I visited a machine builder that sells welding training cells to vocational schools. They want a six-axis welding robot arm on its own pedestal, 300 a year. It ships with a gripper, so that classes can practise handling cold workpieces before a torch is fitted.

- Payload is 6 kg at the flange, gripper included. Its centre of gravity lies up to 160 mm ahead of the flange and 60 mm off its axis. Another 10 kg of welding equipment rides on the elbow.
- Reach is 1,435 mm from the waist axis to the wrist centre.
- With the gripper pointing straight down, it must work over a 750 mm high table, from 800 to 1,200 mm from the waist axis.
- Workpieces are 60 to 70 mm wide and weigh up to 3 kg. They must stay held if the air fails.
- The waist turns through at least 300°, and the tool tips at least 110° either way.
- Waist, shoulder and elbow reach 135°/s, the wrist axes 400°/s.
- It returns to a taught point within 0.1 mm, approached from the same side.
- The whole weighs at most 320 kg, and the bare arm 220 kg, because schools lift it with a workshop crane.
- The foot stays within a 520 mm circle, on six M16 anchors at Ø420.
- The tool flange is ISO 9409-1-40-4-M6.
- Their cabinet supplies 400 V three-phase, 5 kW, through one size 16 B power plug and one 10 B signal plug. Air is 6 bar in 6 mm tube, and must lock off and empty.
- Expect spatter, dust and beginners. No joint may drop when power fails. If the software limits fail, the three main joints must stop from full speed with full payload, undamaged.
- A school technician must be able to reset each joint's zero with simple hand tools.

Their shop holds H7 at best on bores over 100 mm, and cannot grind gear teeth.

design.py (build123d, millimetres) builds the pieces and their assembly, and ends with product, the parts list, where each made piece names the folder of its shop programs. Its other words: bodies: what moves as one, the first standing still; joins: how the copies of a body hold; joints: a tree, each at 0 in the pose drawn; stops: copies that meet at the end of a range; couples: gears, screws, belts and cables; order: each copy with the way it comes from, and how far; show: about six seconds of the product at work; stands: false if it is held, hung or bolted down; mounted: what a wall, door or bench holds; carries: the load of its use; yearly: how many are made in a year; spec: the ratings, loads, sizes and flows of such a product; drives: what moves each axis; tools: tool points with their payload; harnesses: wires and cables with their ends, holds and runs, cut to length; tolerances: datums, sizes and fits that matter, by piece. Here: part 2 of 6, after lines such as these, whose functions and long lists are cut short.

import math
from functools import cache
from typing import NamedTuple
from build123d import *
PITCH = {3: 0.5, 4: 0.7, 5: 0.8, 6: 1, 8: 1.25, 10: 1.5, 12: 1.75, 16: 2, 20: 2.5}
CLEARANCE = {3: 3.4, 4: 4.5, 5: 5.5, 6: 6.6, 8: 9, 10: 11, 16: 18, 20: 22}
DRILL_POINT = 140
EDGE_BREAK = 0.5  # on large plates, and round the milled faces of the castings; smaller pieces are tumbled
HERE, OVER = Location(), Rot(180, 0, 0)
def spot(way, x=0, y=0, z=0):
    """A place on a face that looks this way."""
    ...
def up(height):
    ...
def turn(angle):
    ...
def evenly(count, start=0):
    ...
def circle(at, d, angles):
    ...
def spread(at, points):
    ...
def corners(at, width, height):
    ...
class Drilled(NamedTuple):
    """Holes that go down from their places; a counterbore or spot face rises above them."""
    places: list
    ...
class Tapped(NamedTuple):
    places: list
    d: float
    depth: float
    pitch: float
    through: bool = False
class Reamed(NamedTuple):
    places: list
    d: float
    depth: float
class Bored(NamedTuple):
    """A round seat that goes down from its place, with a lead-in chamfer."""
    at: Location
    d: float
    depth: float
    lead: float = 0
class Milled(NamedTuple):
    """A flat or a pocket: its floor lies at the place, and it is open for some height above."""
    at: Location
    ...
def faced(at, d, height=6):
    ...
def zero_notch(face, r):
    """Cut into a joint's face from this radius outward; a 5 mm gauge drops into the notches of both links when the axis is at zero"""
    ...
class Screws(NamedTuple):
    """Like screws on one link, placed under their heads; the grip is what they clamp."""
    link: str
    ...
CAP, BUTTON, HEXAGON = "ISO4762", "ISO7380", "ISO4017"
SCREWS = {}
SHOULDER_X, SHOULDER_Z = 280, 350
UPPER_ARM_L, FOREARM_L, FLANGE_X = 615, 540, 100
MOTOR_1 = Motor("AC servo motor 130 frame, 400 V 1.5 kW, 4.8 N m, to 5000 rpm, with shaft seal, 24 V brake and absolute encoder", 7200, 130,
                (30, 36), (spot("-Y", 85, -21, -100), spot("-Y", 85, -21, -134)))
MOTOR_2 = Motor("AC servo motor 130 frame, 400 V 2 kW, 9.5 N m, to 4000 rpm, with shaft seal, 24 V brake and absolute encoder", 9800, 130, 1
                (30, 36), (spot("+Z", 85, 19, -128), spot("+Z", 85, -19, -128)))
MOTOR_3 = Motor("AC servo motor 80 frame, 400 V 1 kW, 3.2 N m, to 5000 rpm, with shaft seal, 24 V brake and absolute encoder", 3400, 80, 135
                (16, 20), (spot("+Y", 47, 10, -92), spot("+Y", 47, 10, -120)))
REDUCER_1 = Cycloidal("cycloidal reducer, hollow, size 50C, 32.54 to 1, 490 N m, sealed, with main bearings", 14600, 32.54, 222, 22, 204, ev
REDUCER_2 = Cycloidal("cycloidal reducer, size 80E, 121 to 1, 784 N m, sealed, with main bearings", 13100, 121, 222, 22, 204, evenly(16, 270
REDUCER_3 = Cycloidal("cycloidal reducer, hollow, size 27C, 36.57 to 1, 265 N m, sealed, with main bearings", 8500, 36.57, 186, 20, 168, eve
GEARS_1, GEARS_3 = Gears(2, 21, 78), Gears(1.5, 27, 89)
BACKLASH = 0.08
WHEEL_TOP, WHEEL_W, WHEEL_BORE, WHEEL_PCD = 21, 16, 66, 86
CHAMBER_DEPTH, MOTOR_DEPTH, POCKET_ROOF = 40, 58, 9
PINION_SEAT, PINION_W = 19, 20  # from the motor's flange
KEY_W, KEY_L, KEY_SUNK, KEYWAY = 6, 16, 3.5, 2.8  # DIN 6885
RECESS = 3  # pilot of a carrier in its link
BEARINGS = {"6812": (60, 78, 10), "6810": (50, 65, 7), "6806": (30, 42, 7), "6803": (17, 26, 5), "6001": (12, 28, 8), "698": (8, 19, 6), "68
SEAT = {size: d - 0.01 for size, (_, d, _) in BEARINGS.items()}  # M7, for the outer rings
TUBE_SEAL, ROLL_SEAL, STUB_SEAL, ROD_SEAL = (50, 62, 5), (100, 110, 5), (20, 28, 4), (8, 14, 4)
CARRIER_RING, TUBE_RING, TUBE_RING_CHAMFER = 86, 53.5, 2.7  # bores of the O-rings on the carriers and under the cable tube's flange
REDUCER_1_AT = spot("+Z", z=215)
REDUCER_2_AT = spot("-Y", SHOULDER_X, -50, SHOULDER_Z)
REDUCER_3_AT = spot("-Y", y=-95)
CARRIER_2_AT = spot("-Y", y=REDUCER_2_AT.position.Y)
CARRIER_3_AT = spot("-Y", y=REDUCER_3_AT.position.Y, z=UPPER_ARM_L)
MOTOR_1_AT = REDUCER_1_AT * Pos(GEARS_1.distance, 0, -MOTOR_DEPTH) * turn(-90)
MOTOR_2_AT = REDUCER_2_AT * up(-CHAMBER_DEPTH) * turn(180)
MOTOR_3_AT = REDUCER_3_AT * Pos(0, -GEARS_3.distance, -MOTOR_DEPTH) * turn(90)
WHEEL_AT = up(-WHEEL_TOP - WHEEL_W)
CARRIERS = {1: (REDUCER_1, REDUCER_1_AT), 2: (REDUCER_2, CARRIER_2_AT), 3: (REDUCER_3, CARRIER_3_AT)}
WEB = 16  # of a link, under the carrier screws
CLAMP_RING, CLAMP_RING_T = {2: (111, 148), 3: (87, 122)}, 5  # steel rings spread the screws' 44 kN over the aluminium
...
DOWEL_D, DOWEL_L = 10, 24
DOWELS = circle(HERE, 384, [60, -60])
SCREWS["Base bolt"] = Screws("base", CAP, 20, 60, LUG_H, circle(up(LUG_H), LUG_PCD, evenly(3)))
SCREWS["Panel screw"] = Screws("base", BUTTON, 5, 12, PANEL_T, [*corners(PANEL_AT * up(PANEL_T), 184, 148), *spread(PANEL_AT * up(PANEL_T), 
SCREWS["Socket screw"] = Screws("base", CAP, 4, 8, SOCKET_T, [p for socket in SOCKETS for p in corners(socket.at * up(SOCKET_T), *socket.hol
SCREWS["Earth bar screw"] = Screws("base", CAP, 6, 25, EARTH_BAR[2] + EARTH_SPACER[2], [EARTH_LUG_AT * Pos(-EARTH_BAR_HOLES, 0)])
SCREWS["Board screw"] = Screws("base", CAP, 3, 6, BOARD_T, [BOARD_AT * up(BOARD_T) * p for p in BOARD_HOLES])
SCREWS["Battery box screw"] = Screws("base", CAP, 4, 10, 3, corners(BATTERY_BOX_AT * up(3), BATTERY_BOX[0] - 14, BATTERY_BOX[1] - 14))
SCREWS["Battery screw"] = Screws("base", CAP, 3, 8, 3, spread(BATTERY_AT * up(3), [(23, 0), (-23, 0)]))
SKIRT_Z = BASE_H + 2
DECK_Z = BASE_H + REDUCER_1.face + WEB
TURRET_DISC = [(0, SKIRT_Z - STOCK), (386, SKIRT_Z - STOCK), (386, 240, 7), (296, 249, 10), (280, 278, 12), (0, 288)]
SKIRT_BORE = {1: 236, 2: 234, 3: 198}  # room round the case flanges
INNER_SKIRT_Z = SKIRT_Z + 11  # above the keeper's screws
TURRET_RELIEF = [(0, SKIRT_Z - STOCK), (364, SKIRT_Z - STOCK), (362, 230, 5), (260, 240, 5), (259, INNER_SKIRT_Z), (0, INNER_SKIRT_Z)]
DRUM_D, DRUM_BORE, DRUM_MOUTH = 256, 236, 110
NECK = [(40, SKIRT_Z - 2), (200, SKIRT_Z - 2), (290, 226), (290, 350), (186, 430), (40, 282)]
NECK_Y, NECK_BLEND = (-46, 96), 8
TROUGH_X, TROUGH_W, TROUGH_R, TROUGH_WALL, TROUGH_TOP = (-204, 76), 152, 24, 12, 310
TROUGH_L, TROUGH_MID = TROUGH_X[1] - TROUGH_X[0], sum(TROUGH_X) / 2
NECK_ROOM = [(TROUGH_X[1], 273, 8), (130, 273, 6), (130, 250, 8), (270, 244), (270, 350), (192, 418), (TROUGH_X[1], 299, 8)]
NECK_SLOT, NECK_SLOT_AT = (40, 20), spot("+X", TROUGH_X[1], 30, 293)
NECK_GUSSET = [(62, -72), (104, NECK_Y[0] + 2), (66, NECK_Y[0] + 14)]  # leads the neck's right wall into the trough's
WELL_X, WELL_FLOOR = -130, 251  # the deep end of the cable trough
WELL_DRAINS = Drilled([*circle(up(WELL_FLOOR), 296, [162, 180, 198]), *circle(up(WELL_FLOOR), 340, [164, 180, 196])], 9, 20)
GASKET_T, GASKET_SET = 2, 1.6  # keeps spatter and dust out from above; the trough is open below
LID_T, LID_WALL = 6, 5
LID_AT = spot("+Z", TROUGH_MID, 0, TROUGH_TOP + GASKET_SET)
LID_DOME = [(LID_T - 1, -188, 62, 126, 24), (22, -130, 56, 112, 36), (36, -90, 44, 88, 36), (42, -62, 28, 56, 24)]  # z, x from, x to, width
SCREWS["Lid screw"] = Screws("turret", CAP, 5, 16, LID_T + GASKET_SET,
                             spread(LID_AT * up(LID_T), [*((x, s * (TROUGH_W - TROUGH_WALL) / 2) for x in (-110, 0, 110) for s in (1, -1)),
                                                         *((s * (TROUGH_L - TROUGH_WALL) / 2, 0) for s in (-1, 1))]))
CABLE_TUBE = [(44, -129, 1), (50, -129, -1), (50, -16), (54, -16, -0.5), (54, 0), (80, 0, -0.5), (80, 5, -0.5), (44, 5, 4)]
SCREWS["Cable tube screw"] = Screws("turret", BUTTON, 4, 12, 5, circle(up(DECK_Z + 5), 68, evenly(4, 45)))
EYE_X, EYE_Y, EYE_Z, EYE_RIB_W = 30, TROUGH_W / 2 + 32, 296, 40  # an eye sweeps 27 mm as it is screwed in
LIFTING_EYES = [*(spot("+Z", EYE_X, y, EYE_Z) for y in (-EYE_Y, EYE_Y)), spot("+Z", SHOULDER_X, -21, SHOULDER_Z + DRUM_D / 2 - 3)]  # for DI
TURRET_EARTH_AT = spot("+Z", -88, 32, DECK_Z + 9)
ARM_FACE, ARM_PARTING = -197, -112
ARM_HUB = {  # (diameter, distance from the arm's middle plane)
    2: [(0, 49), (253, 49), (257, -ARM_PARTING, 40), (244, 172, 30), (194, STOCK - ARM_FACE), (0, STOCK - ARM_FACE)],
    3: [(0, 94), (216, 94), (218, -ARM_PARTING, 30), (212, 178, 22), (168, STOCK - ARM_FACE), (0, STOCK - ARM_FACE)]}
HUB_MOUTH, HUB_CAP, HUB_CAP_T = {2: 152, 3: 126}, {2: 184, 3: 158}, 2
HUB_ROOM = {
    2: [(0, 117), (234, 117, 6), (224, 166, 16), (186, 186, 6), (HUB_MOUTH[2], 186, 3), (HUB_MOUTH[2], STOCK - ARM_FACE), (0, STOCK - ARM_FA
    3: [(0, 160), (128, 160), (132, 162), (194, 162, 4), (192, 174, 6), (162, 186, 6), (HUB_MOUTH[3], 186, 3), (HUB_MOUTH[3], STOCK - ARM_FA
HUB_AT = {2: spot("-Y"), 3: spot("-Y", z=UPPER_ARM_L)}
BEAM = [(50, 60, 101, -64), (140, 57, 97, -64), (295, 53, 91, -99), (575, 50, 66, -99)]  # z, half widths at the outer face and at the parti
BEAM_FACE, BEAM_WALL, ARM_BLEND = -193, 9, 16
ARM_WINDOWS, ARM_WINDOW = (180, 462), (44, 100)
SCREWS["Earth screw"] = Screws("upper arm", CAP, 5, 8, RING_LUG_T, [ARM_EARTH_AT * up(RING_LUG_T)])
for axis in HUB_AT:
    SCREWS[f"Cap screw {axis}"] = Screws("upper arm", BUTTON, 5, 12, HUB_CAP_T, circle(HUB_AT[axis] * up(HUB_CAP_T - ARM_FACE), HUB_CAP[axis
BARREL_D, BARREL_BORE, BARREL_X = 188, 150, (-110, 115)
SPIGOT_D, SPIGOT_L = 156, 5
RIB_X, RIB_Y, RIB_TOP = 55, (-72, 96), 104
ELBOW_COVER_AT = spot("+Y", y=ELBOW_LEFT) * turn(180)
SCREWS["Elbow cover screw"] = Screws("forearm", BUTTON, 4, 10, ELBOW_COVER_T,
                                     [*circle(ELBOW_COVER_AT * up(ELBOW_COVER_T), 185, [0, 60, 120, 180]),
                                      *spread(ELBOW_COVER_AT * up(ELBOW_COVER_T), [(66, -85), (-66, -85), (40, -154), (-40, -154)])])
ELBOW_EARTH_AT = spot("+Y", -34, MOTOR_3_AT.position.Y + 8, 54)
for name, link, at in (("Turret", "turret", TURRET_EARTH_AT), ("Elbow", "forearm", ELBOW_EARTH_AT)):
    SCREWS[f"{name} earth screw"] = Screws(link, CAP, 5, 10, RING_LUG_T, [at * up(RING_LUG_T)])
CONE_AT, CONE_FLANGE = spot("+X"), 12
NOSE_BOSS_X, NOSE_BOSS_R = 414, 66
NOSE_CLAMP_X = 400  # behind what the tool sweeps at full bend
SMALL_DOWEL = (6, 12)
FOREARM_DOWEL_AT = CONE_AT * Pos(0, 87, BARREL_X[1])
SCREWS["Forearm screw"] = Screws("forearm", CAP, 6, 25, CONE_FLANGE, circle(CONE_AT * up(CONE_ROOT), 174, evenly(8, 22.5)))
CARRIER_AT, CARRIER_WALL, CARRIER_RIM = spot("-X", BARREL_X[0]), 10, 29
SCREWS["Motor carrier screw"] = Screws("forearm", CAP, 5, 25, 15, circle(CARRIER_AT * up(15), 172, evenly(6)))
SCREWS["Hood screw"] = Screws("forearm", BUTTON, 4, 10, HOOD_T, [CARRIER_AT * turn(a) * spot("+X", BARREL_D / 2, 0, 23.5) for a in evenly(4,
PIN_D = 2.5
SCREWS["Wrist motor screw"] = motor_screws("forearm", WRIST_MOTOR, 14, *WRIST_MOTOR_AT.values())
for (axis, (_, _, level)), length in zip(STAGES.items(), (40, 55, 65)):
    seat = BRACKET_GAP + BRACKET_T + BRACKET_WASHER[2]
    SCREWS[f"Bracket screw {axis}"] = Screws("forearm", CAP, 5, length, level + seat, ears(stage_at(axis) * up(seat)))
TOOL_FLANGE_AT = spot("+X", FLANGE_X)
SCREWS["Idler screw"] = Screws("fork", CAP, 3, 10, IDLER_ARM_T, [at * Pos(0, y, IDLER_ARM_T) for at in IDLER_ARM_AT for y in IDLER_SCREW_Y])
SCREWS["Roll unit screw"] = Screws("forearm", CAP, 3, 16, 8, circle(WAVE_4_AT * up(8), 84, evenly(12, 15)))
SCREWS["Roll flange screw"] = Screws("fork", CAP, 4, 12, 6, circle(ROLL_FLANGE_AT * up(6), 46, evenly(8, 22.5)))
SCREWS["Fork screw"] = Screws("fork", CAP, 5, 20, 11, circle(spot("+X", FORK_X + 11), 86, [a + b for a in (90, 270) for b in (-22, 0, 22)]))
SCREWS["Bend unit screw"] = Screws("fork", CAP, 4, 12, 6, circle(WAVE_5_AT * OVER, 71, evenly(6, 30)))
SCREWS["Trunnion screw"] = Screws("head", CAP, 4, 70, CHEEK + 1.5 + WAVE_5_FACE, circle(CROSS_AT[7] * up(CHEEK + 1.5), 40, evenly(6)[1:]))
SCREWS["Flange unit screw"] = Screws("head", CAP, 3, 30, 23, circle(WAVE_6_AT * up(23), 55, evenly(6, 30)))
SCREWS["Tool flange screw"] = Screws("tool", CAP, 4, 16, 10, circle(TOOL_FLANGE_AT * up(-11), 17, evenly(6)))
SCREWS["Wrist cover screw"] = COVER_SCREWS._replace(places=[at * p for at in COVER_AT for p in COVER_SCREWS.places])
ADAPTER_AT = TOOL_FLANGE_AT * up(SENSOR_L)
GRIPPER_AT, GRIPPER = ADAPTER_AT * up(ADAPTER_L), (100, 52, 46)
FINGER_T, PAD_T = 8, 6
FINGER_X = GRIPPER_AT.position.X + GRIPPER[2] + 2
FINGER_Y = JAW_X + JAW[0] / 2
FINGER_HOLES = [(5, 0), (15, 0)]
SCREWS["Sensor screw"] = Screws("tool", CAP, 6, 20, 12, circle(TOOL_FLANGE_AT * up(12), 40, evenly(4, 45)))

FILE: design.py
SCREWS["Adapter screw"] = Screws("tool", CAP, 5, 40, 33, circle(ADAPTER_AT * up(33), 58, evenly(4)))
SCREWS["Gripper screw"] = Screws("tool", CAP, 5, 45, 36, corners(GRIPPER_AT * up(36), 56, 40))
for name, side in (("Left", 1), ("Right", -1)):
    SCREWS[f"{name} finger screw"] = Screws(f"{name.lower()} jaw", CAP, 4, 16, FINGER_T,
                                            spread(spot("+Y" if side > 0 else "-Y", FINGER_X, side * (FINGER_Y + FINGER_T)), FINGER_HOLES))

# ---------------------------------------------------------------- units on the elbow

SHELF_T = 8
SHELF_Z = RIB_TOP + SHELF_T
SHELF = [(-114, -72, 8), (98, -72, 8), (98, 84, 20), (172, 170, 12), (172, 232, 10), (120, 232, 10), (96, 202, 12), (-114, 202, 8)]
FEEDER, FEEDER_FOOT = (172, 150, 78), 6  # wired, but without wire or torch while the gripper is fitted
FEEDER_AT = Pos(-8, 76, SHELF_Z)
TANK_D, TANK_L, TANK_Z = 76, 250, 70
TANK_AT = Pos(-10, -42, SHELF_Z)
VALVE = (52, 66, 30)
VALVE_AT = FEEDER_AT * Pos(56, -18, FEEDER[2])
REGULATOR, REGULATOR_AT = (40, 36, 42), Pos(52, 178, SHELF_Z)
GAUGE, GAUGE_PORT = (27, 18), spot("+X", REGULATOR[0] / 2, 0, 26)  # it reads the tank's pressure
TERMINALS, TERMINALS_AT = (58, 26, 52), Pos(-26, 174, SHELF_Z)
FITTING_L = 14  # push-in fittings of the air units
SCREWS["Shelf screw"] = Screws("forearm", BUTTON, 8, 20, SHELF_T, corners(Pos(0, 39, SHELF_Z), 2 * RIB_X, 78))
SCREWS["Feeder screw"] = Screws("forearm", CAP, 5, 12, 4, corners(FEEDER_AT * up(4), FEEDER[0] + 16, 120))
SCREWS["Tank screw"] = Screws("forearm", CAP, 6, 16, SHELF_T, spread(TANK_AT * up(-SHELF_T) * OVER, [(92, 0), (-80, 0)]))
SCREWS["Valve screw"] = Screws("forearm", CAP, 4, 35, VALVE[2], spread(VALVE_AT * up(VALVE[2]), [(-12, 27), (-12, -27)]))
SCREWS["Regulator screw"] = Screws("forearm", CAP, 4, 10, 3, spread(REGULATOR_AT * up(3), [(26, 0), (-26, 0)]))
SCREWS["Terminal screw"] = Screws("forearm", CAP, 4, 10, 3, spread(TERMINALS_AT * up(3), [(35, 0), (-35, 0)]))

# ---------------------------------------------------------------- cable ways

HOSE_D, HOSE_BORE, BUNDLE_D, ARM_BUNDLE_D, TUBES_D = 39, 29, 22, 18, 13
CLIP_T, CLIP_W, CLIP_EAR = 2.5, 20, 13
GLAND_THREAD, GLAND_L = (36, 1.5, 11), 34  # thread: diameter, pitch, length
# A smooth tube leads the harness from the upper window onto the elbow's axis, clear of the casting and the screws
GUIDE_AT = HUB_AT[3] * up(HUB_CAP_T - ARM_FACE)
GUIDE_D, GUIDE_BORE, GUIDE_BEND, GUIDE_SUNK, GUIDE_L = 32, 27, 60, 19, 162
GUIDE_H, GUIDE_FLANGE_T = 51, 5
GUIDE_NECK = [(0, 0), (84, 0), (84, GUIDE_FLANGE_T, 1.5), (48, GUIDE_FLANGE_T, 5), (48, GUIDE_H), (0, GUIDE_H)]
GUIDE_MOUTH = [(GUIDE_BORE, 0), (GUIDE_D, 0), (38, 10), (38, 14, 1.5), (33, 14, 1.5), (GUIDE_BORE, 7, 20)]
BUSH_D, BUSH_L, BUSH_BORE, BUSH_PLAY = 40, 14, GLAND_THREAD[0] - GLAND_THREAD[1], 0.2  # glued into the neck, it carries the gland's thread
GUIDE_BUSH = [(BUSH_BORE, 0), (BUSH_D, 0, -0.5), (BUSH_D, BUSH_L), (BUSH_BORE, BUSH_L)]
SWIVEL_AT = GUIDE_AT * up(GUIDE_H)
SCREWS["Guide screw"] = Screws("upper arm", BUTTON, 4, 12, GUIDE_FLANGE_T + HUB_CAP_T, circle(GUIDE_AT * up(GUIDE_FLANGE_T), 68, evenly(4, 45)))
HOSE_BEND, JACKET_D, JACKET_END, STRAP = 70, 45, 14, (48, 8)  # a woven jacket is strapped over the elbow's hose
GLAND_AT = {"turret": spot("-Y", -160, STOCK - TROUGH_W / 2, 276), "forearm": spot("-Y", 170, -84, 0)}  # the second clears the upper arm with a buffer pressed home
BASE_POST_L, ARM_POST_L, HANGER_L = 110, 45, 40
BASE_POST_AT = spot("-Z", -105, 27, BASE_H - MOTOR_DEPTH)
ARM_POST_AT = spot("-Y", ARM_BUNDLE_D / 2 + CLIP_T + CLIP_EAR, BEAM[-1][3] - BEAM_WALL, 320)  # it goes in with the harness, and is screwed from outside
SCREWS["Arm post screw"] = Screws("upper arm", BUTTON, 6, 20, BEAM_WALL, [ARM_POST_AT * up(-BEAM_WALL) * OVER])
HANGER_AT = spot("-Z", 132, 150, RIB_TOP)
CLIP_SEAT = {  # where the clips' ears lie
    "base": BASE_POST_AT * up(BASE_POST_L) * turn(90),
    "trough": spot("+Z", -108, -31, 293) * turn(90),
    "turret": spot("+Z", EYE_X, -135, EYE_Z) * turn(-90),
    "shoulder": spot("-Y", 34, ARM_FACE, 108) * turn(180),
    "beam": ARM_POST_AT * up(ARM_POST_L) * turn(180),
    "tool": TOOL_FLANGE_AT * turn(-90) * spot("+X", 34.5, 0, 24),
    "forearm": spot("+Y", 0, MOTOR_3_AT.position.Y, 62) * turn(90)}
CLAMP, CLAMP_BORE = (56, 24, 30), (22, 17)  # its two halves close round the air tubes and are drawn as one
CLAMP_AT = [spot("+Z", 134, 216, SHELF_Z), HANGER_AT * up(HANGER_L) * turn(-90), spot("+Y", NOSE_CLAMP_X, NOSE_BOSS_R, 0) * turn(-90)]
for name, link, seats in (("Base", "base", ["base"]), ("Turret", "turret", ["turret", "trough"]), ("Arm", "upper arm", ["shoulder"]),
                          ("Beam", "upper arm", ["beam"]), ("Elbow", "forearm", ["forearm"]), ("Tool", "tool", ["tool"])):
    SCREWS[f"{name} clip screw"] = Screws(link, CAP, 6, 12, CLIP_T, [CLIP_SEAT[seat] * up(CLIP_T) for seat in seats])
CLAMP_PLATE_T = 2
CLAMP_SEAT = CLAMP[2] + CLAMP_PLATE_T
SCREWS["Clamp screw"] = Screws("forearm", BUTTON, 6, 40, CLAMP_SEAT, [at * up(CLAMP_SEAT) for at in CLAMP_AT])

# ---------------------------------------------------------------- modelling helpers

ON_FACE = (Align.CENTER, Align.CENTER, Align.MIN)


def outline(points, plane=Plane.XY):
    """A closed outline of (u, v); a third number rounds that corner, or chamfers it if negative."""
    area = sum(a[0] * b[1] - b[0] * a[1] for a, b in zip(points, [*points[1:], points[0]]))
    with BuildSketch(plane) as sketch:
        Polygon(*[p[:2] for p in (points if area > 0 else points[::-1])], align=None)
        for u, v, size in (p for p in points if len(p) > 2):
            corner = sketch.vertices().sort_by_distance((u, v, 0))[0]
            if size > 0:
                fillet(corner, size)
            else:
                chamfer(corner, -size)
    return sketch.sketch


def half_section(profile, at=HERE):
    return outline([(d / 2, *rest) for d, *rest in profile], Plane(at * Plane.XZ.location))


def sector(inner, outer, start, end, r=0, at=HERE):
    """A part of a ring between two angles, its corners rounded."""
    with BuildSketch(Plane(at)) as sketch:
        with BuildLine():
            arcs = [CenterArc((0, 0), radius, start, end - start) for radius in (outer, inner)]
            ends = [Line(*(arc @ k for arc in arcs)) for k in (0, 1)]
        make_face()
        if r:
            fillet([sketch.vertices().sort_by_distance(line @ k)[0] for line in ends for k in (0, 1)], r)
    return sketch.sketch


def revolved(profile, at=HERE, mode=Mode.ADD):
    revolve(half_section(profile, at), at.z_axis, mode=mode)


def boss(at, d, height, mode=Mode.ADD):
    """A cast boss whose top lies at the place."""
    revolved([(0, 0), (d, 0, 1.5), (d + 0.14 * height, -height), (0, -height)], at, mode)


def hole_shape(cut):
    """What one hole or seat takes away, as a turned profile."""
    point = math.tan(math.radians(90 - DRILL_POINT / 2)) / 2
    if isinstance(cut, Bored):
        mouth = [(cut.d + 2 * cut.lead, 0), (cut.d, -cut.lead)] if cut.lead else [(cut.d, 0)]
        return [(0, 0), *mouth, (cut.d, -cut.depth), (0, -cut.depth)]
    if isinstance(cut, Drilled):
        mouth = [(0, cut.sink), (cut.sink_d, cut.sink), (cut.sink_d, 0)] if cut.sink else [(0, 0)]
        return [*mouth, (cut.d, 0), (cut.d, -cut.depth), (0, -cut.depth)]
    if isinstance(cut, Tapped) and cut.through:
        return [(0, 0), (cut.d, 0), (cut.d, -cut.depth), (0, -cut.depth)]
    pilot, deeper = pilot_hole(cut)
    return [(0, 0), (cut.d, 0), (cut.d, -cut.depth), (pilot, -cut.depth), (pilot, -deeper), (0, -deeper - point * pilot)]


def pilot_hole(cut):
    """Diameter and depth of the drilled hole under a tap or reamer."""
    return (cut.d - cut.pitch, cut.depth + 2 * cut.pitch) if isinstance(cut, Tapped) else (round(cut.d - 0.2, 1), cut.depth + 1)


def machine(*cuts):
    """Cuts holes, seats and flats into the part that is being built."""
    for cut in cuts:
        if isinstance(cut, Milled):
            with BuildSketch(Plane(cut.at)) as floor:
                if 2 * cut.r == cut.width == cut.length:
                    Circle(cut.r)
                else:
                    RectangleRounded(cut.width, cut.length, cut.r)
            extrude(floor.sketch, cut.height, mode=Mode.SUBTRACT)
        else:
            tool = Solid.revolve(half_section(hole_shape(cut)).face(), 360, Axis.Z)
            with Locations(*([cut.at] if isinstance(cut, Bored) else cut.places)):
                add(tool, mode=Mode.SUBTRACT)


def turned(profile, *cuts):
    with BuildPart() as piece:
        revolved(profile)
        machine(*cuts)
    return piece.part


def plug_cuts(places, wall, sink=6):
    """Fill and drain ports of a gear chamber."""
    return {"plug faces": Drilled(places, 9, wall, 16, sink), "plugs": Tapped(places, 10, wall, 1, True)}


def carrier_cuts(axis, mouth, seat_d, lead=1):
    """The skirt round a reducer, the pilot and dowel for its carrier, the screws that go into it, and the grease outlet."""
    reducer, at = CARRIERS[axis]
    floor, screws = at * up(reducer.face - RECESS) * OVER, SCREWS[f"Carrier screw {axis}"]
    return {f"skirt {axis}": Bored(at * up(mouth) * OVER, SKIRT_BORE[axis], reducer.face - RECESS - mouth, lead),
            f"pilot {axis}": Bored(floor, reducer.carrier, RECESS, 0.5),
            f"dowel {axis}": Milled(LINK_DOWELS[axis] * up(DOWEL_SLOT[3]) * OVER, *DOWEL_SLOT),
            f"screw seat {axis}": faced(at * up(reducer.face + WEB), seat_d),
            f"carrier screws {axis}": screws.holes(skip=screws.grip - WEB),
            f"outlet plug {axis}": Tapped([OUTLETS[axis]], 10, 10, 1),
            f"outlet {axis}": Drilled([OUTLETS[axis]], OUTLET_D, WEB),
            f"zero notch {axis}": zero_notch(at * up(mouth) * turn(90) * OVER, ZERO_R[axis])}


def offset_drive_cuts(axis, reducer, at, motor, motor_at, gears):
    """The chamber for wheel and pinion between a hollow reducer and its motor."""
    floor, flange = at * up(-CHAMBER_DEPTH), motor_at * OVER
    return {"chamber": Bored(at, reducer.pilot, CHAMBER_DEPTH, 0.8),
            "bearing seat": Bored(floor, SEAT["6812"], BEARINGS["6812"][2], 0.5),
            "bearing relief": Bored(floor * up(-BEARINGS["6812"][2]), 72, 1),
            "case screws": CASE[axis].threads(),
            "motor pad": Milled(flange, motor.frame + 4, motor.frame + 4, 0.16 * motor.frame, 6),
            "motor pilot": Bored(flange, motor.pilot, motor.pilot_h + 0.5, 0.5),
            "pinion pocket": Bored(flange, gears.module * (gears.pinion + 2) + 4.5, MOTOR_DEPTH - POCKET_ROOF),
            "motor screws": SCREWS[f"Motor screw {axis}"].threads(),
            "zero notch": zero_notch(at * turn(90), ZERO_R[axis]),
            **plug_cuts(PLUGS[axis], MOTOR_DEPTH - CHAMBER_DEPTH)}


def cast_chamber(reducer, at, depth=CHAMBER_DEPTH):
    floor = STOCK - depth
    revolved([(0, floor), (reducer.pilot - 9, floor, 4), (reducer.pilot - 2 * STOCK, STOCK), (0, STOCK)], at, Mode.SUBTRACT)


def pin_holes(d, *heights):
    """Holes for spring pins across a shaft or hub of this diameter."""
    return Drilled([spot("+X", d / 2, 0, z) for z in heights], PIN_D, d)


# ---------------------------------------------------------------- pedestal

ANCHOR_HOLES = SCREWS["Anchor bolt"].holes(skip=ANCHOR_WASHER[2])
PIPE_CUTS = {"window": Milled(spot("+X", 142, 0, sum(HATCH_Z) / 2 - FOOT_T), *HATCH_WINDOW, 40),
             "screws": SCREWS["Hatch screw"].within(PIPE_AT).threads(through=PIPE_WALL + 1)}
HEAD_CUTS = {"lifting holes": Drilled(circle(up(HEAD_STEP[1]), 290, evenly(6)[1:]), 9, HEAD_T + HEAD_STEP[1]),
             "bolts": SCREWS["Base bolt"].threads(through=HEAD_T), "dowels": Reamed(DOWELS, DOWEL_D, HEAD_T)}


def pedestal_foot_blank():
    with BuildPart() as foot:
        with BuildSketch():
            Circle(FOOT_D / 2)
            Circle(FOOT_BORE / 2, mode=Mode.SUBTRACT)
        extrude(amount=FOOT_T)
        machine(ANCHOR_HOLES)
    return foot.part


def make_pedestal_foot():
    with BuildPart() as foot:
        add(pedestal_foot_blank())
        chamfer([edge for edge in foot.edges() if edge.length > FOOT_BORE], EDGE_BREAK)
    return foot.part


def make_pedestal_pipe():
    with BuildPart() as pipe:
        with BuildSketch():
            Circle(PIPE_D / 2)
            Circle(PIPE_D / 2 - PIPE_WALL, mode=Mode.SUBTRACT)
        extrude(amount=PIPE_L)
        machine(*PIPE_CUTS.values())
    return pipe.part


def pedestal_head_blank():
    with BuildPart() as head:
        with BuildSketch(Plane.XY.offset(-HEAD_T)) as plan:
            Circle(RIM_D / 2 - 3)
            with PolarLocations(LUG_PCD / 2 - LUG_D / 2, 3):
                SlotCenterToCenter(LUG_D, LUG_D)
            fillet([v for v in plan.vertices() if math.hypot(v.X, v.Y) < RIM_D / 2], 15)
            with BuildSketch(mode=Mode.SUBTRACT):
                Circle(HEAD_NOTCH[0] / 2)
                Rectangle(*HEAD_NOTCH, align=(Align.MIN, Align.CENTER), mode=Mode.INTERSECT)
                Circle(HEAD_BORE / 2)
                fillet(vertices(), 10)
        extrude(amount=HEAD_T + HEAD_STEP[1])
    return head.part


def make_pedestal_head():
    with BuildPart() as head:
        add(pedestal_head_blank())
        revolved([(HEAD_STEP[0], 0), (500, 0), (500, HEAD_STEP[1]), HEAD_STEP], mode=Mode.SUBTRACT)
        underside, seat = head.faces().filter_by(Plane.XY).sort_by(Axis.Z)[:2]
        chamfer([*underside.edges(), *seat.outer_wire().edges()], EDGE_BREAK)
        machine(*HEAD_CUTS.values())
    return head.part


def make_pedestal_cover():
    with BuildPart() as cover:
        with BuildSketch(Plane.XZ.rotated((0, 0, -HATCH_ARC / 2))):
            with Locations((PIPE_D / 2, 0)):
                Rectangle(HATCH_T, HATCH_Z[1] - HATCH_Z[0], align=Align.MIN)
        revolve(axis=Axis.Z, revolution_arc=HATCH_ARC)
        chamfer(cover.faces().sort_by(SortBy.AREA)[-1].edges(), EDGE_BREAK)
        machine(SCREWS["Hatch screw"].within(HATCH_AT).holes(depth=HATCH_T + 1))
    return cover.part


# ---------------------------------------------------------------- base

BASE_CUTS = {
    "foot": Milled(spot("-Z"), 560, 520, 40, 6),
    "top": faced(REDUCER_1_AT, 460),
    "drains": BASE_DRAINS,
    "floor holes": FLOOR_HOLES,
    "keeper screws": SCREWS["Keeper screw"].threads(),
    "bolts": SCREWS["Base bolt"].holes(sink=6)._replace(sink_d=36),
    "dowels": Reamed([p * OVER for p in DOWELS], DOWEL_D, DOWEL_L / 2 + 1),
    **offset_drive_cuts(1, REDUCER_1, REDUCER_1_AT, MOTOR_1, MOTOR_1_AT, GEARS_1),
    "motor pad": faced(spot("-Z", z=BASE_H - MOTOR_DEPTH), 354),
    "seal seat": Bored(REDUCER_1_AT * up(-CHAMBER_DEPTH - 11), TUBE_SEAL[1], TUBE_SEAL[2], 0.5),
    "tube hole": Bored(REDUCER_1_AT * up(-CHAMBER_DEPTH - 16), 54, 6),
    "panel face": Milled(PANEL_AT, 340, 300, 40, 10),
    "panel window": Milled(PANEL_AT * up(-16), 206, 132, 12, 16),  # clears the tips of the sockets' screws
    "panel screws": SCREWS["Panel screw"].threads(through=16),
    "battery face": Milled(BATTERY_BOX_AT * spot("-X", BATTERY_BOX[0] / 2 + 4, 0, 12), BATTERY_BOX[1] + 24, 24, 10.5, 100),
    "battery lead": Drilled([LEAD_HOLE_AT], 18, 16),
    "battery box screws": SCREWS["Battery box screw"].threads(),
    "battery screws": SCREWS["Battery screw"].threads(),
    "post": Tapped([BASE_POST_AT], 6, 12, 1)}


@cache
def base_outside():
    with BuildPart() as base:
        with BuildSketch(Plane.XY.offset(-STOCK)):  # connector box
            with Locations((BOX_BACK - BOX_STOCK + 90, 0)):
                RectangleRounded(180, 2 * (BOX_HALF + BOX_STOCK), 16)
        extrude(amount=BOX_H + STOCK, taper=1.2)
        fillet(base.faces().sort_by(Axis.Z)[-1].edges(), 8)
        with BuildSketch(Plane.XY.offset(-STOCK)):  # three feet
            with PolarLocations(LUG_PCD / 2 - LUG_D / 2, 3):
                SlotCenterToCenter(LUG_D, LUG_D)
        extrude(amount=LUG_H + 2 * STOCK - 1, taper=2 * DRAFT)
        revolved(BASE_BARREL, turn(180))
        fillet([edge for edge in base.edges(Select.NEW) if edge.center().Z > 0], 4)
        revolved(BASE_TROUGH, turn(180), Mode.SUBTRACT)
        revolved([(0, 170), (78, 170), (75, BASE_H + STOCK), (0, BASE_H + STOCK)], Pos(GEARS_1.distance, 0))  # wall round the pinion
        for side in (1, -1):  # walls behind the stop's buffers
            middle = WAIST_STOP_AT * turn(side * (STOP_WALL_FROM + STOP_WALL_ARC / 2)) * up(-1)
            with BuildSketch(Plane(middle)):
                Polygon(*[(r, way * r * math.tan(math.radians(STOP_WALL_ARC / 2))) for r, way in ((120, -1), (184, -1), (184, 1), (120, 1))], align=None)
            extrude(amount=BASE_H + STOCK - GUTTER_Z + 1, taper=DRAFT)
        cast_chamber(REDUCER_1, REDUCER_1_AT)
    return base.part


@cache
def base_room():
    pad = BASE_H - MOTOR_DEPTH - STOCK
    with BuildPart() as room:
        with BuildSketch(Plane.XZ):
            back = BOX_BACK + BOX_WALL
            add(outline([(back, -STOCK), (-100, -STOCK), (-100, 160), (-190, 160, 5), (-190, BOX_H - BOX_WALL, 5), (back, BOX_H - BOX_WALL, 5)]))
        extrude(amount=BOX_HALF - BOX_WALL, both=True)
        revolved(BASE_ROOM, turn(180))
        with BuildSketch(Plane.XY.offset(pad)):  # pads for the motor, the seal, the plugs and the cable post
            Circle(84)
            with Locations((GEARS_1.distance, 0)):
                RectangleRounded(MOTOR_1.frame, MOTOR_1.frame, 20)
            with Locations(tuple(BASE_POST_AT.position)[:2]):
                Circle(11)
        extrude(amount=10, mode=Mode.SUBTRACT)
    return room.part


def make_base():
    with BuildPart() as base:
        add(base_outside())
        add(base_room(), mode=Mode.SUBTRACT)
        machine(*BASE_CUTS.values())
    return base.part


def centred_sector(radii, arc, r, at=HERE):
    return sector(*radii, -arc / 2, arc / 2, r, at)


def waist_stop_plan():
    return centred_sector(WAIST_STOP_R, WAIST_STOP_ARC, 2)


def waist_stop_nose():
    return centred_sector(STOP_NOSE_R, STOP_NOSE_ARC, 2, up(WAIST_STOP_H))


def make_waist_stop():
    with BuildPart() as stop:
        extrude(waist_stop_plan(), WAIST_STOP_H)
        extrude(waist_stop_nose(), STOP_NOSE_H)
    return stop.part


def waist_buffer_plan():
    return centred_sector(WAIST_STOP_R, WAIST_BUFFER_ARC, 2)


def make_waist_buffer():
    with BuildPart() as buffer:
        extrude(waist_buffer_plan(), WAIST_BUFFER_H)
    return buffer.part


def make_stop_keeper():
    with BuildPart() as keeper:
        with BuildSketch():
            add(centred_sector(KEEPER_R, 2 * (STOP_WALL_FROM + STOP_WALL_ARC), 4))
            add(centred_sector(KEEPER_SLOT_R, KEEPER_SLOT_ARC, 4), mode=Mode.SUBTRACT)
        extrude(amount=KEEPER_T)
        machine(SCREWS["Keeper screw"].within(KEEPER_AT).holes())
    return keeper.part


BOARD_POSTS = [BOARD_AT * up(-BOARD_GAP) * p for p in BOARD_HOLES]
PANEL_CUTS = {"socket screws": SCREWS["Socket screw"].within(PANEL_AT).threads(through=PANEL_T),
              "board posts": Tapped([PANEL_AT.inverse() * p * OVER * up(PANEL_T) for p in BOARD_POSTS], 3, PANEL_T, 0.5, True),
              "air inlet": Tapped([PANEL_AT.inverse() * INLET_AT], 14, PANEL_T, 1, True),
              "earth stud": Tapped([PANEL_AT.inverse() * EARTH_AT], 6, PANEL_T, 1, True),
              "earth bar": SCREWS["Earth bar screw"].within(PANEL_AT).threads(through=PANEL_T)}


def connector_plate_blank():
    with BuildPart() as plate:
        with BuildSketch():
            RectangleRounded(PANEL_W, PANEL_H, 8)
            for socket in SOCKETS:
                with Locations(PANEL_AT.inverse() * socket.at * up(-PANEL_T)):
                    RectangleRounded(*socket.cutout, 2, mode=Mode.SUBTRACT)
        extrude(amount=PANEL_T)
        machine(SCREWS["Panel screw"].within(PANEL_AT).holes())
    return plate.part


def make_connector_plate():
    with BuildPart() as plate:
        add(connector_plate_blank())
        machine(*PANEL_CUTS.values())
    return plate.part

def make_junction_board():
    with BuildPart() as board:
        with BuildSketch():
            Rectangle(BOARD_W, BOARD_H)
            with Locations(*BOARD_HOLES):
                Circle(1.6, mode=Mode.SUBTRACT)
        extrude(amount=BOARD_T)
    return board.part


BATTERY_BOX_SCREWS = SCREWS["Battery box screw"].within(BATTERY_BOX_AT)


def battery_box_room():
    (width, length, height), screws = BATTERY_BOX, BATTERY_BOX_SCREWS
    with BuildPart() as room:
        with BuildSketch():
            RectangleRounded(width - 2 * BATTERY_BOX_WALL, length - 2 * BATTERY_BOX_WALL, 4.5)
        extrude(amount=height - BATTERY_BOX_WALL, taper=DRAFT)
        for at in screws.places:  # walls of the screws' wells
            revolved([(0, -screws.grip), (11.5, -screws.grip), (12, height - screws.grip - 2), (0, height - screws.grip - 2)], at, Mode.SUBTRACT)
        mouth = room.faces().sort_by(Axis.Z)[0]
        fillet(room.edges() - mouth.edges(), BATTERY_BOX_FILLET)
    return room.part


def make_battery_box():
    (width, length, height), screws = BATTERY_BOX, BATTERY_BOX_SCREWS
    with BuildPart() as box:
        with BuildSketch():
            RectangleRounded(width, length, 7)
        extrude(amount=height, taper=DRAFT)
        fillet(box.faces().sort_by(Axis.Z)[-1].edges(), BATTERY_BOX_FILLET + BATTERY_BOX_WALL)
        add(battery_box_room(), mode=Mode.SUBTRACT)
        for at in screws.places:  # wells for the screws
            revolved([(0, 0), (7.6, 0), (8.4, height), (0, height)], at, Mode.SUBTRACT)
        machine(screws.holes())
    return box.part


# ---------------------------------------------------------------- turret

TURRET_CUTS = {
    "underside": Milled(spot("-Z", z=SKIRT_Z), 540, 480, 40, 6),
    **carrier_cuts(1, INNER_SKIRT_Z - BASE_H, 124, lead=0),
    "zero notch 1": zero_notch(up(SKIRT_Z) * turn(90) * OVER, ZERO_R[1]),
    "tube hole": Bored(spot("+Z", z=DECK_Z), 54.05, WEB, TUBE_RING_CHAMFER),
    "drains": WELL_DRAINS,
    "tube screws": SCREWS["Cable tube screw"].threads(),
    "trough rim": Milled(spot("+Z", TROUGH_MID, 0, TROUGH_TOP), TROUGH_L + 6, TROUGH_W + 70, 12, 20),
    "lid screws": SCREWS["Lid screw"].threads(),
    "clip face": faced(CLIP_SEAT["turret"], 44),
    "trough clip face": faced(CLIP_SEAT["trough"], 30),
    "clip screws": SCREWS["Turret clip screw"].threads(),
    "earth face": faced(TURRET_EARTH_AT, 26),
    "earth screw": SCREWS["Turret earth screw"].threads(),
    **{f"eye face {k + 1}": faced(at, d) for k, (at, d) in enumerate(zip(LIFTING_EYES, (50, 50, 34)))},
    "eyes": Tapped(LIFTING_EYES, 12, 21, PITCH[12]),
    "reducer face": faced(REDUCER_2_AT, 270, 12),
    "reducer seat": Bored(REDUCER_2_AT, REDUCER_2.pilot, REDUCER_2.pilot_h + 1, 0.8),
    "shaft hole": Bored(REDUCER_2_AT * up(-REDUCER_2.pilot_h - 1), 50, 14),
    "case screws": CASE[2].threads(),
    "zero notch": zero_notch(REDUCER_2_AT * turn(90), ZERO_R[2]),
    "gland face": faced(GLAND_AT["turret"], 56),
    "gland": Tapped([GLAND_AT["turret"]], GLAND_THREAD[0], 12, GLAND_THREAD[1], True),
    "drum mouth": faced(spot("+Y", SHOULDER_X, DRUM_MOUTH, SHOULDER_Z), 262, 4),
    "motor pad": faced(MOTOR_2_AT * OVER, 180),
    "motor pilot": Bored(MOTOR_2_AT * OVER, MOTOR_2.pilot, MOTOR_2.pilot_h + 0.5, 0.5),
    "motor screws": SCREWS["Motor screw 2"].threads(),
    "plugs": plug_cuts(PLUGS[2], CHAMBER_DEPTH - REDUCER_2.pilot_h)["plugs"]}
DRUM_AT = spot("+Y", SHOULDER_X, 0, SHOULDER_Z) * turn(150)


def trough_plan():
    """The cable trough, its ends drafted from the middle."""
    back, front = TROUGH_X
    return outline([(back, 0), (back + 2, -TROUGH_W / 2, TROUGH_R), (front - 2, -TROUGH_W / 2, TROUGH_R),
                    (front, 0), (front - 2, TROUGH_W / 2, TROUGH_R), (back + 2, TROUGH_W / 2, TROUGH_R)])


@cache
def turret_outside():
    seat, mouth = REDUCER_2_AT.position.Y - STOCK, DRUM_MOUTH + STOCK
    clip = CLIP_SEAT["turret"].position
    with BuildPart() as turret:
        for y in NECK_Y:
            extrude(outline(NECK, Plane.XZ), -y, taper=DRAFT)
        sides = turret.faces().filter_by(Plane.XZ).sort_by(Axis.Y)
        fillet([side.edges().sort_by(SortBy.LENGTH)[-1] for side in (sides[0], sides[-1])], 14)
        revolved(TURRET_DISC)
        fillet([edge for edge in turret.edges(Select.NEW) if (edge @ 0.5).Z > TURRET_DISC[2][1] - 2], NECK_BLEND)
        revolved([(0, seat), (DRUM_D - 3, seat), (DRUM_D, 0), (DRUM_D - 5, mouth), (0, mouth)], DRUM_AT)
        cast_chamber(REDUCER_2, REDUCER_2_AT, REDUCER_2.pilot_h + 1)
        with BuildSketch(Plane.XY.offset(SKIRT_Z - STOCK)):
            add(trough_plan())
        extrude(amount=TROUGH_TOP - SKIRT_Z + 2 * STOCK)
        extrude(outline(NECK_GUSSET, Plane(up(TROUGH_TOP) * Rot(DRAFT, 0, 0))), WELL_FLOOR - TROUGH_TOP)
        for y in (clip.Y - 10, EYE_Y + 16):  # ribs for the hose clip and the lifting eyes
            with BuildSketch(Plane.XZ):
                with Locations((clip.X, clip.Z - 24)):
                    RectangleRounded(EYE_RIB_W, 60, 8)
            extrude(amount=-y, taper=DRAFT)
    return turret.part


@cache
def turret_rooms():
    """Under the skirt; and the trough, the neck and the drum, which are one cable way."""
    low, floor = SKIRT_Z - STOCK, BASE_H + REDUCER_1.face - RECESS - STOCK
    wall, mouth = MOTOR_2_AT.position.Y + STOCK, DRUM_MOUTH + STOCK
    with BuildPart() as rooms:
        with BuildSketch(Plane.XY.offset(WELL_FLOOR)):
            with Locations((TROUGH_MID, 0)):
                RectangleRounded(TROUGH_L - 2 * TROUGH_WALL, TROUGH_W - 2 * TROUGH_WALL, TROUGH_R - TROUGH_WALL)
        extrude(amount=TROUGH_TOP + STOCK - WELL_FLOOR)
        deck = [(WELL_X, low), (TROUGH_X[1], low), (TROUGH_X[1], DECK_Z + STOCK), (WELL_X, DECK_Z + STOCK, 6)]
        extrude(outline(deck, Plane.XZ), TROUGH_W, both=True, mode=Mode.SUBTRACT)
        extrude(outline(NECK_ROOM, Plane.XZ.offset(-NECK_Y[0] - 12)), NECK_Y[0] - NECK_Y[1] + 24)
        with BuildSketch(Plane(NECK_SLOT_AT)):
            SlotOverall(*NECK_SLOT)
        extrude(amount=TROUGH_R, both=True)
        revolved([(0, -60), (DRUM_D - 10, -60), (DRUM_D - 10, wall), (0, wall)], DRUM_AT, Mode.SUBTRACT)
        revolved([(0, wall), (DRUM_BORE - 2, wall, 6), (DRUM_BORE, mouth), (0, mouth)], DRUM_AT)
        boss(CLIP_SEAT["trough"] * up(STOCK), 22, 16, Mode.SUBTRACT)
        boss(TURRET_EARTH_AT * up(STOCK), 16, 11, Mode.SUBTRACT)
        revolved([(0, low), (SKIRT_BORE[1] - 6, low), (SKIRT_BORE[1] - 8, floor, 4), (0, floor)])
        revolved(TURRET_RELIEF)
        lug = centred_sector((128, 186), TURRET_LUG_ARC, 0, WAIST_STOP_AT * turn(180) * up(TURRET_LUG_Z - GUTTER_Z))  # meets the waist's stop
        extrude(lug, 20, mode=Mode.SUBTRACT)
    return rooms.part


def make_turret():
    with BuildPart() as turret:
        add(turret_outside())
        add(turret_rooms(), mode=Mode.SUBTRACT)
        machine(*TURRET_CUTS.values())
    return turret.part


LID_CUTS = {"joint face": Milled(spot("-Z"), TROUGH_L + 90, TROUGH_W + 90, 40, 6), "screws": SCREWS["Lid screw"].within(LID_AT).holes(sink=6)}


def lid_dome(wall):
    """Sections of the dome over the cable's bend, or of the room under it."""
    sections = []
    for k, (z, back, front, width, r) in enumerate(LID_DOME):
        inset = wall * (1 - 0.25 * k)
        with BuildSketch(Plane.XY.offset(z - wall * (1.8 if k == 0 else 1))) as section:
            with Locations(((back + front) / 2 - TROUGH_MID, 0)):
                RectangleRounded(front - back - 2 * inset, width - 2 * inset, r - inset)
        sections.append(section.sketch)
    return sections


def turret_cover_outside():
    with BuildPart() as lid:
        with BuildSketch(Plane.XY.offset(-2)):
            RectangleRounded(TROUGH_L + 2, TROUGH_W + 2, TROUGH_R + 2)
        extrude(amount=LID_T + 3, taper=3)
        loft(lid_dome(0))
        fillet(lid.edges(Select.NEW), 4)
    return lid.part


def make_turret_cover():
    with BuildPart() as lid:
        add(turret_cover_outside())
        loft(lid_dome(LID_WALL), mode=Mode.SUBTRACT)
        machine(*LID_CUTS.values())
    return lid.part


def make_turret_gasket():
    with BuildPart() as gasket:
        with BuildSketch():
            RectangleRounded(TROUGH_L, TROUGH_W, TROUGH_R + 2)
            RectangleRounded(TROUGH_L - 2 * TROUGH_WALL, TROUGH_W - 2 * TROUGH_WALL, TROUGH_R - TROUGH_WALL, mode=Mode.SUBTRACT)
        extrude(amount=GASKET_T)
        machine(SCREWS["Lid screw"].within(LID_AT).holes())
    return gasket.part


CABLE_TUBE_HOLES = SCREWS["Cable tube screw"].within(up(DECK_Z)).holes()
CABLE_TUBE_NOTCH = Bored(up(5 - DECK_Z) * OUTLETS[1], 16, 5)  # clears the grease outlet


def make_cable_tube():
    return turned(CABLE_TUBE, CABLE_TUBE_HOLES, CABLE_TUBE_NOTCH)


# ---------------------------------------------------------------- gears and stops of the main axes

def spur_outline(module, teeth):
    """Involute teeth of 20 degrees, one of them on +X."""
    pitch_r = module * teeth / 2
    base_r, root_r, tip_r = pitch_r * math.cos(math.radians(20)), pitch_r - 1.25 * module, pitch_r + module

    def involute(r):
        angle = math.acos(min(base_r / r, 1))
        return math.tan(angle) - angle

    def point(tooth, r, side):
        half = (math.pi * module - 2 * BACKLASH) / (4 * pitch_r) + involute(pitch_r) - involute(r)
        angle = 2 * math.pi * tooth / teeth + side * half
        return r * math.cos(angle), r * math.sin(angle)

    start_r = max(base_r, root_r)
    with BuildLine() as tooth:
        for side in (-1, 1):
            ThreePointArc(*[point(0, r, side) for r in (start_r, (start_r + tip_r) / 2, tip_r)])
            if root_r < base_r:
                Line(point(0, root_r, side), point(0, base_r, side))
        Line(point(0, tip_r, -1), point(0, tip_r, 1))
        Line(point(0, root_r, 1), point(1, root_r, -1))
    with BuildSketch() as wheel:
        make_face([edge.rotate(Axis.Z, angle) for angle in evenly(teeth) for edge in tooth.edges()])
    return wheel.sketch


WHEEL_HOLES = WHEEL_SCREWS.within(WHEEL_AT).holes(sink=WHEEL_W - WHEEL_SCREWS.grip)
GREASE_HOLES = Drilled(circle(up(WHEEL_W), 110, evenly(3, 30)), 6, WHEEL_W)
GEAR_LEAD = 0.5


def gear_bore(d, width):
    return [(0, 0), (d + 2 * GEAR_LEAD, 0), (d, GEAR_LEAD), (d, width - GEAR_LEAD), (d + 2 * GEAR_LEAD, width), (0, width)]


def wheel(gears):
    with BuildPart() as gear:
        extrude(spur_outline(gears.module, gears.wheel), WHEEL_W, dir=(0, 0, 1))
        revolved(gear_bore(WHEEL_BORE, WHEEL_W), mode=Mode.SUBTRACT)
        machine(WHEEL_HOLES, GREASE_HOLES)
    return gear.part


def keyway(shaft, z, length):
    with Locations((0, 0, z)):
        Box(shaft / 2 + KEYWAY, KEY_W, length, align=(Align.MIN, Align.CENTER, Align.MIN), mode=Mode.SUBTRACT)


def pinion(gears, motor):
    with BuildPart() as gear:
        extrude(spur_outline(gears.module, gears.pinion), PINION_W, dir=(0, 0, 1))
        revolved(gear_bore(motor.shaft, PINION_W), mode=Mode.SUBTRACT)
        keyway(motor.shaft, 0, PINION_W)
    return gear.part


def make_waist_wheel():
    return wheel(GEARS_1)


def make_elbow_wheel():
    return wheel(GEARS_3)


def make_waist_pinion():
    return pinion(GEARS_1, MOTOR_1)


def make_elbow_pinion():
    return pinion(GEARS_3, MOTOR_3)


def stop_track(axis, play=0):
    """Inner and outer radius of the room between a reducer and its skirt."""
    return CARRIERS[axis][0].body / 2 + play, SKIRT_BORE[axis] / 2 - 0.5 - play


def groove_ends(axis):
    """The angles at which the upper arm's groove ends, from the dog's place at the axis's zero."""
    stop = STOPS[axis]
    beyond = OVERRUN[axis] + stop.reach
    return stop.sweep[0] - beyond, stop.sweep[1] + beyond


def groove_at(axis):
    reducer, at = CARRIERS[axis]
    return at * turn(reducer.angles[0]) * up(reducer.face - RECESS)


def stop_groove(axis):
    return sector(*stop_track(axis), *groove_ends(axis), STOP_GROOVE_R, groove_at(axis))


def dog_holes(axis):
    reducer, beside = CARRIERS[axis][0], STOPS[axis].screws // 2
    angles = [k * 360 / len(reducer.angles) for k in range(-beside, beside + 1)]
    return {"screws": Drilled(circle(up(DOG_SEAT), reducer.pcd, filter(None, angles)), CLEARANCE[8], DOG_SEAT, 14, DOG_FOOT - DOG_SEAT),
            "middle screw": Drilled(circle(up(DOG_SEAT), reducer.pcd, [0]), CLEARANCE[8], DOG_SEAT, 14, dog_height(axis) - DOG_SEAT)}


def dog_height(axis):
    reducer = CARRIERS[axis][0]
    return reducer.face - RECESS + STOPS[axis].depth - reducer.flange - 2


def dog_plan(axis):
    return sector(*stop_track(axis, DOG_PLAY), -52, 52, 4)


def dog_tooth(axis):
    with BuildSketch() as tooth:
        add(dog_plan(axis))
        Rectangle(SKIRT_BORE[axis], DOG_TOOTH, mode=Mode.INTERSECT)
    return tooth.sketch


def stop_dog(axis):
    with BuildPart() as dog:
        extrude(dog_plan(axis), DOG_FOOT)
        extrude(dog_tooth(axis), dog_height(axis))
        machine(*dog_holes(axis).values())
    return dog.part


def buffer_plan(axis):
    """One end lies flat against the tooth, the other in the groove's round end."""
    half = STOPS[axis].reach / 2
    with BuildSketch() as plan:
        add(sector(*stop_track(axis, BUFFER_PLAY), -half, half))
        Rectangle(SKIRT_BORE[axis], DOG_TOOTH, rotation=-half, mode=Mode.SUBTRACT)
        fillet(plan.vertices().sort_by(Axis.Y)[2:], STOP_GROOVE_R - BUFFER_PLAY)
    return plan.sketch


def buffer_height(axis):
    return STOPS[axis].depth + BUFFER_PROUD


def stop_buffer(axis):
    with BuildPart() as buffer:
        extrude(buffer_plan(axis), buffer_height(axis))
    return buffer.part


def buffer_places(axis):
    """The first buffer lies face down."""
    stop, (start, end) = STOPS[axis], groove_ends(axis)
    return [groove_at(axis) * turn(start + stop.reach / 2) * up(stop.depth) * OVER, groove_at(axis) * turn(end - stop.reach / 2) * up(-BUFFER_PROUD)]


def clamp_ring(axis):
    reducer, at = CARRIERS[axis]
    with BuildPart() as ring:
        with BuildSketch():
            Circle(CLAMP_RING[axis][1] / 2)
            Circle(CLAMP_RING[axis][0] / 2, mode=Mode.SUBTRACT)
        extrude(amount=CLAMP_RING_T)
        machine(SCREWS[f"Carrier screw {axis}"].within(at * up(reducer.face + WEB)).holes())
    return ring.part


def make_shoulder_dog():
    return stop_dog(2)


def make_elbow_dog():
    return stop_dog(3)


def make_shoulder_buffer():
    return stop_buffer(2)


def make_elbow_buffer():
    return stop_buffer(3)


def make_shoulder_clamp_ring():
    return clamp_ring(2)


def make_elbow_clamp_ring():
    return clamp_ring(3)


# ---------------------------------------------------------------- upper arm

UPPER_ARM_CUTS = {
    "outer face": Milled(spot("-Y", 0, ARM_FACE, UPPER_ARM_L / 2), 300, UPPER_ARM_L + 300, 40, 6),
    "rim 2": faced(CARRIER_2_AT * up(2) * OVER, 300),
    "rim 3": faced(CARRIER_3_AT * up(2) * OVER, 260),
    "gate": Milled(spot("+Y", 0, ARM_PARTING - 1, -139), 70, 24, 10.5, 50),  # a flat where the casting was fed
    **carrier_cuts(2, 2, HUB_MOUTH[2] - 3),
    **carrier_cuts(3, 2, HUB_MOUTH[3] - 3),
    "cap screws 2": SCREWS["Cap screw 2"].threads(through=14),
    "cap screws 3": SCREWS["Cap screw 3"].threads(through=14),
    "clip screw": SCREWS["Arm clip screw"].threads(through=14),
    "post": SCREWS["Arm post screw"].holes(),
    "guide slot": Milled(GUIDE_AT * Pos(0, -85, -GUIDE_SUNK), GUIDE_D + 4, 90, 10.5, GUIDE_SUNK + 1),
    "earth screw": SCREWS["Earth screw"].threads()}


def beam_sections(wall):
    """The beam is broad toward the forearm and narrows to its outer face."""
    sections = []
    for z, narrow, wide, inner in BEAM:
        half = [(narrow - wall / 2, BEAM_FACE + wall, 14 - wall), (wide - wall - 1, ARM_PARTING - 18, 24 - wall), (wide - wall, ARM_PARTING - wall, 40 - wall),
                (wide - wall - 0.04 * (inner - ARM_PARTING), inner - wall, 8 - wall / 3)]
        sections.append(outline([*half, *((-x, *rest) for x, *rest in half[::-1])], Plane.XY.offset(z)))
    return sections


@cache
def upper_arm_outside():
    """The beam blends into both hubs, whose rims are then cut to length."""
    with BuildPart() as arm:
        loft(beam_sections(0), ruled=True)
        for axis, at in HUB_AT.items():
            (_, rim), (d, _), *rest = ARM_HUB[axis]
            revolved([(0, rim - ARM_BLEND), (d - 1, rim - ARM_BLEND), *rest], at)
            fillet(arm.edges(Select.NEW), ARM_BLEND)
            machine(faced(at * up(rim) * OVER, 300, ARM_BLEND))
        boss(CLIP_SEAT["shoulder"] * up(STOCK - 1), 22, 10)
    return arm.part


@cache
def upper_arm_rooms():
    with BuildPart() as rooms:
        loft(beam_sections(BEAM_WALL), ruled=True)
        for axis, at in HUB_AT.items():
            rim, web, wall_d = ARM_HUB[axis][0][1], HUB_ROOM[axis][0][1], SKIRT_BORE[axis] + 20
            floor = web - WEB - RECESS - 2 * STOCK
            revolved([(0, rim), (wall_d, rim), (wall_d, web + 2, 6), (0, web + 2)], at, Mode.SUBTRACT)
            revolved(HUB_ROOM[axis], at)
            revolved([(0, rim), (SKIRT_BORE[axis] - 6, rim), (SKIRT_BORE[axis] - 9, floor, 4), (0, floor)], at)
        (inner, outer), (start, end), depth = stop_track(2), groove_ends(2), STOPS[2].depth  # the shoulder's groove is cored, under a hump
        extrude(sector(inner - 9, outer + 12, start - 12, end + 12, 6, groove_at(2) * up(WEB)), depth + 9 - WEB, mode=Mode.SUBTRACT)
        extrude(sector(inner + STOCK, outer - 5, start + 2, end - 2, 8, groove_at(2) * up(-10)), depth + 10 - STOCK)
        with BuildSketch(Plane.XZ.offset(-BEAM_FACE)):  # the cables go in at the lower one
            with Locations(*[(0, z) for z in ARM_WINDOWS]):
                SlotOverall(ARM_WINDOW[1], ARM_WINDOW[0], rotation=90)
        extrude(amount=-BEAM_WALL - 2)
    return rooms.part


def make_upper_arm():
    with BuildPart() as arm:
        add(upper_arm_outside())
        add(upper_arm_rooms(), mode=Mode.SUBTRACT)
        machine(*UPPER_ARM_CUTS.values())
        for axis, stop in STOPS.items():
            extrude(stop_groove(axis), stop.depth, mode=Mode.SUBTRACT)
    return arm.part


def hub_cap(axis, *cuts):
    with BuildPart() as cap:
        Cylinder(HUB_CAP[axis] / 2, HUB_CAP_T, align=ON_FACE)
        machine(SCREWS[f"Cap screw {axis}"].within(HUB_AT[axis] * up(-ARM_FACE)).holes(), *cuts)
    return cap.part


def make_shoulder_cap():
    return hub_cap(2)


def make_elbow_cap():
    slot = Milled(Pos(0, 8 - HUB_CAP[3] / 2), GUIDE_D + 2, HUB_CAP[3], 14, HUB_CAP_T)
    return hub_cap(3, slot, SCREWS["Guide screw"].within(GUIDE_AT * up(-HUB_CAP_T)).holes())


BUSH_THREAD = Tapped([up(BUSH_L)], GLAND_THREAD[0], BUSH_L, GLAND_THREAD[1], True)


def make_guide_bush():
    return turned(GUIDE_BUSH, BUSH_THREAD)


def make_cable_guide():
    """It is sintered, as no core could be drawn from its bend."""
    mouth = spot("-Y", 0, -GUIDE_L, -GUIDE_SUNK)
    socket, floor = BUSH_D + BUSH_PLAY, GUIDE_H - BUSH_L
    with BuildPart() as guide:
        revolved(GUIDE_NECK)
        with BuildLine(Plane.YZ) as path:
            FilletPolyline((-GUIDE_L, -GUIDE_SUNK), (0, -GUIDE_SUNK), (0, GUIDE_H), radius=GUIDE_BEND)
        for d, mode in ((GUIDE_D, Mode.ADD), (GUIDE_BORE, Mode.SUBTRACT)):
            with BuildSketch(Plane(mouth)):
                Circle(d / 2)
            sweep(path=path.line, mode=mode)
        revolved(GUIDE_MOUTH, mouth)
        revolved([(0, GUIDE_H), (socket, GUIDE_H), (socket, floor), (GUIDE_BORE + 4, floor), (GUIDE_BORE - 6, floor - 15), (0, floor - 15)], mode=Mode.SUBTRACT)
        machine(SCREWS["Guide screw"].within(GUIDE_AT).holes())
    return guide.part

# ---------------------------------------------------------------- elbow housing and forearm

ELBOW_CUTS = {
    "reducer face": Milled(REDUCER_3_AT * Pos(0, -30), 320, 360, 40, 6),
    "cover face": Milled(ELBOW_COVER_AT * Pos(0, -30), 320, 360, 40, 6),
    "front face": faced(CONE_AT * up(BARREL_X[1]), 260),
    "rear face": faced(CARRIER_AT, 260),
    **offset_drive_cuts(3, REDUCER_3, REDUCER_3_AT, MOTOR_3, MOTOR_3_AT, GEARS_3),
    "front seat": Bored(CONE_AT * up(BARREL_X[1]), SPIGOT_D, SPIGOT_L + 1, 0.8),
    "rear seat": Bored(CARRIER_AT, SPIGOT_D, SPIGOT_L + 1, 0.8),
    "forearm screws": SCREWS["Forearm screw"].threads(),
    "forearm dowel": Reamed([FOREARM_DOWEL_AT], SMALL_DOWEL[0], SMALL_DOWEL[1] / 2),
    "carrier screws": SCREWS["Motor carrier screw"].threads(),
    "cover screws": SCREWS["Elbow cover screw"].threads(),
    "clip face": Milled(CLIP_SEAT["forearm"] * Pos(18, 0), 58, 26, 10.5, 6),
    "clip screw": SCREWS["Elbow clip screw"].threads(),
    "earth face": faced(ELBOW_EARTH_AT, 24),
    "earth screw": SCREWS["Elbow earth screw"].threads(),
    "ribs": Milled(spot("+Z", z=RIB_TOP), 240, 300, 40, 8),
    "shelf screws": SCREWS["Shelf screw"].threads()}
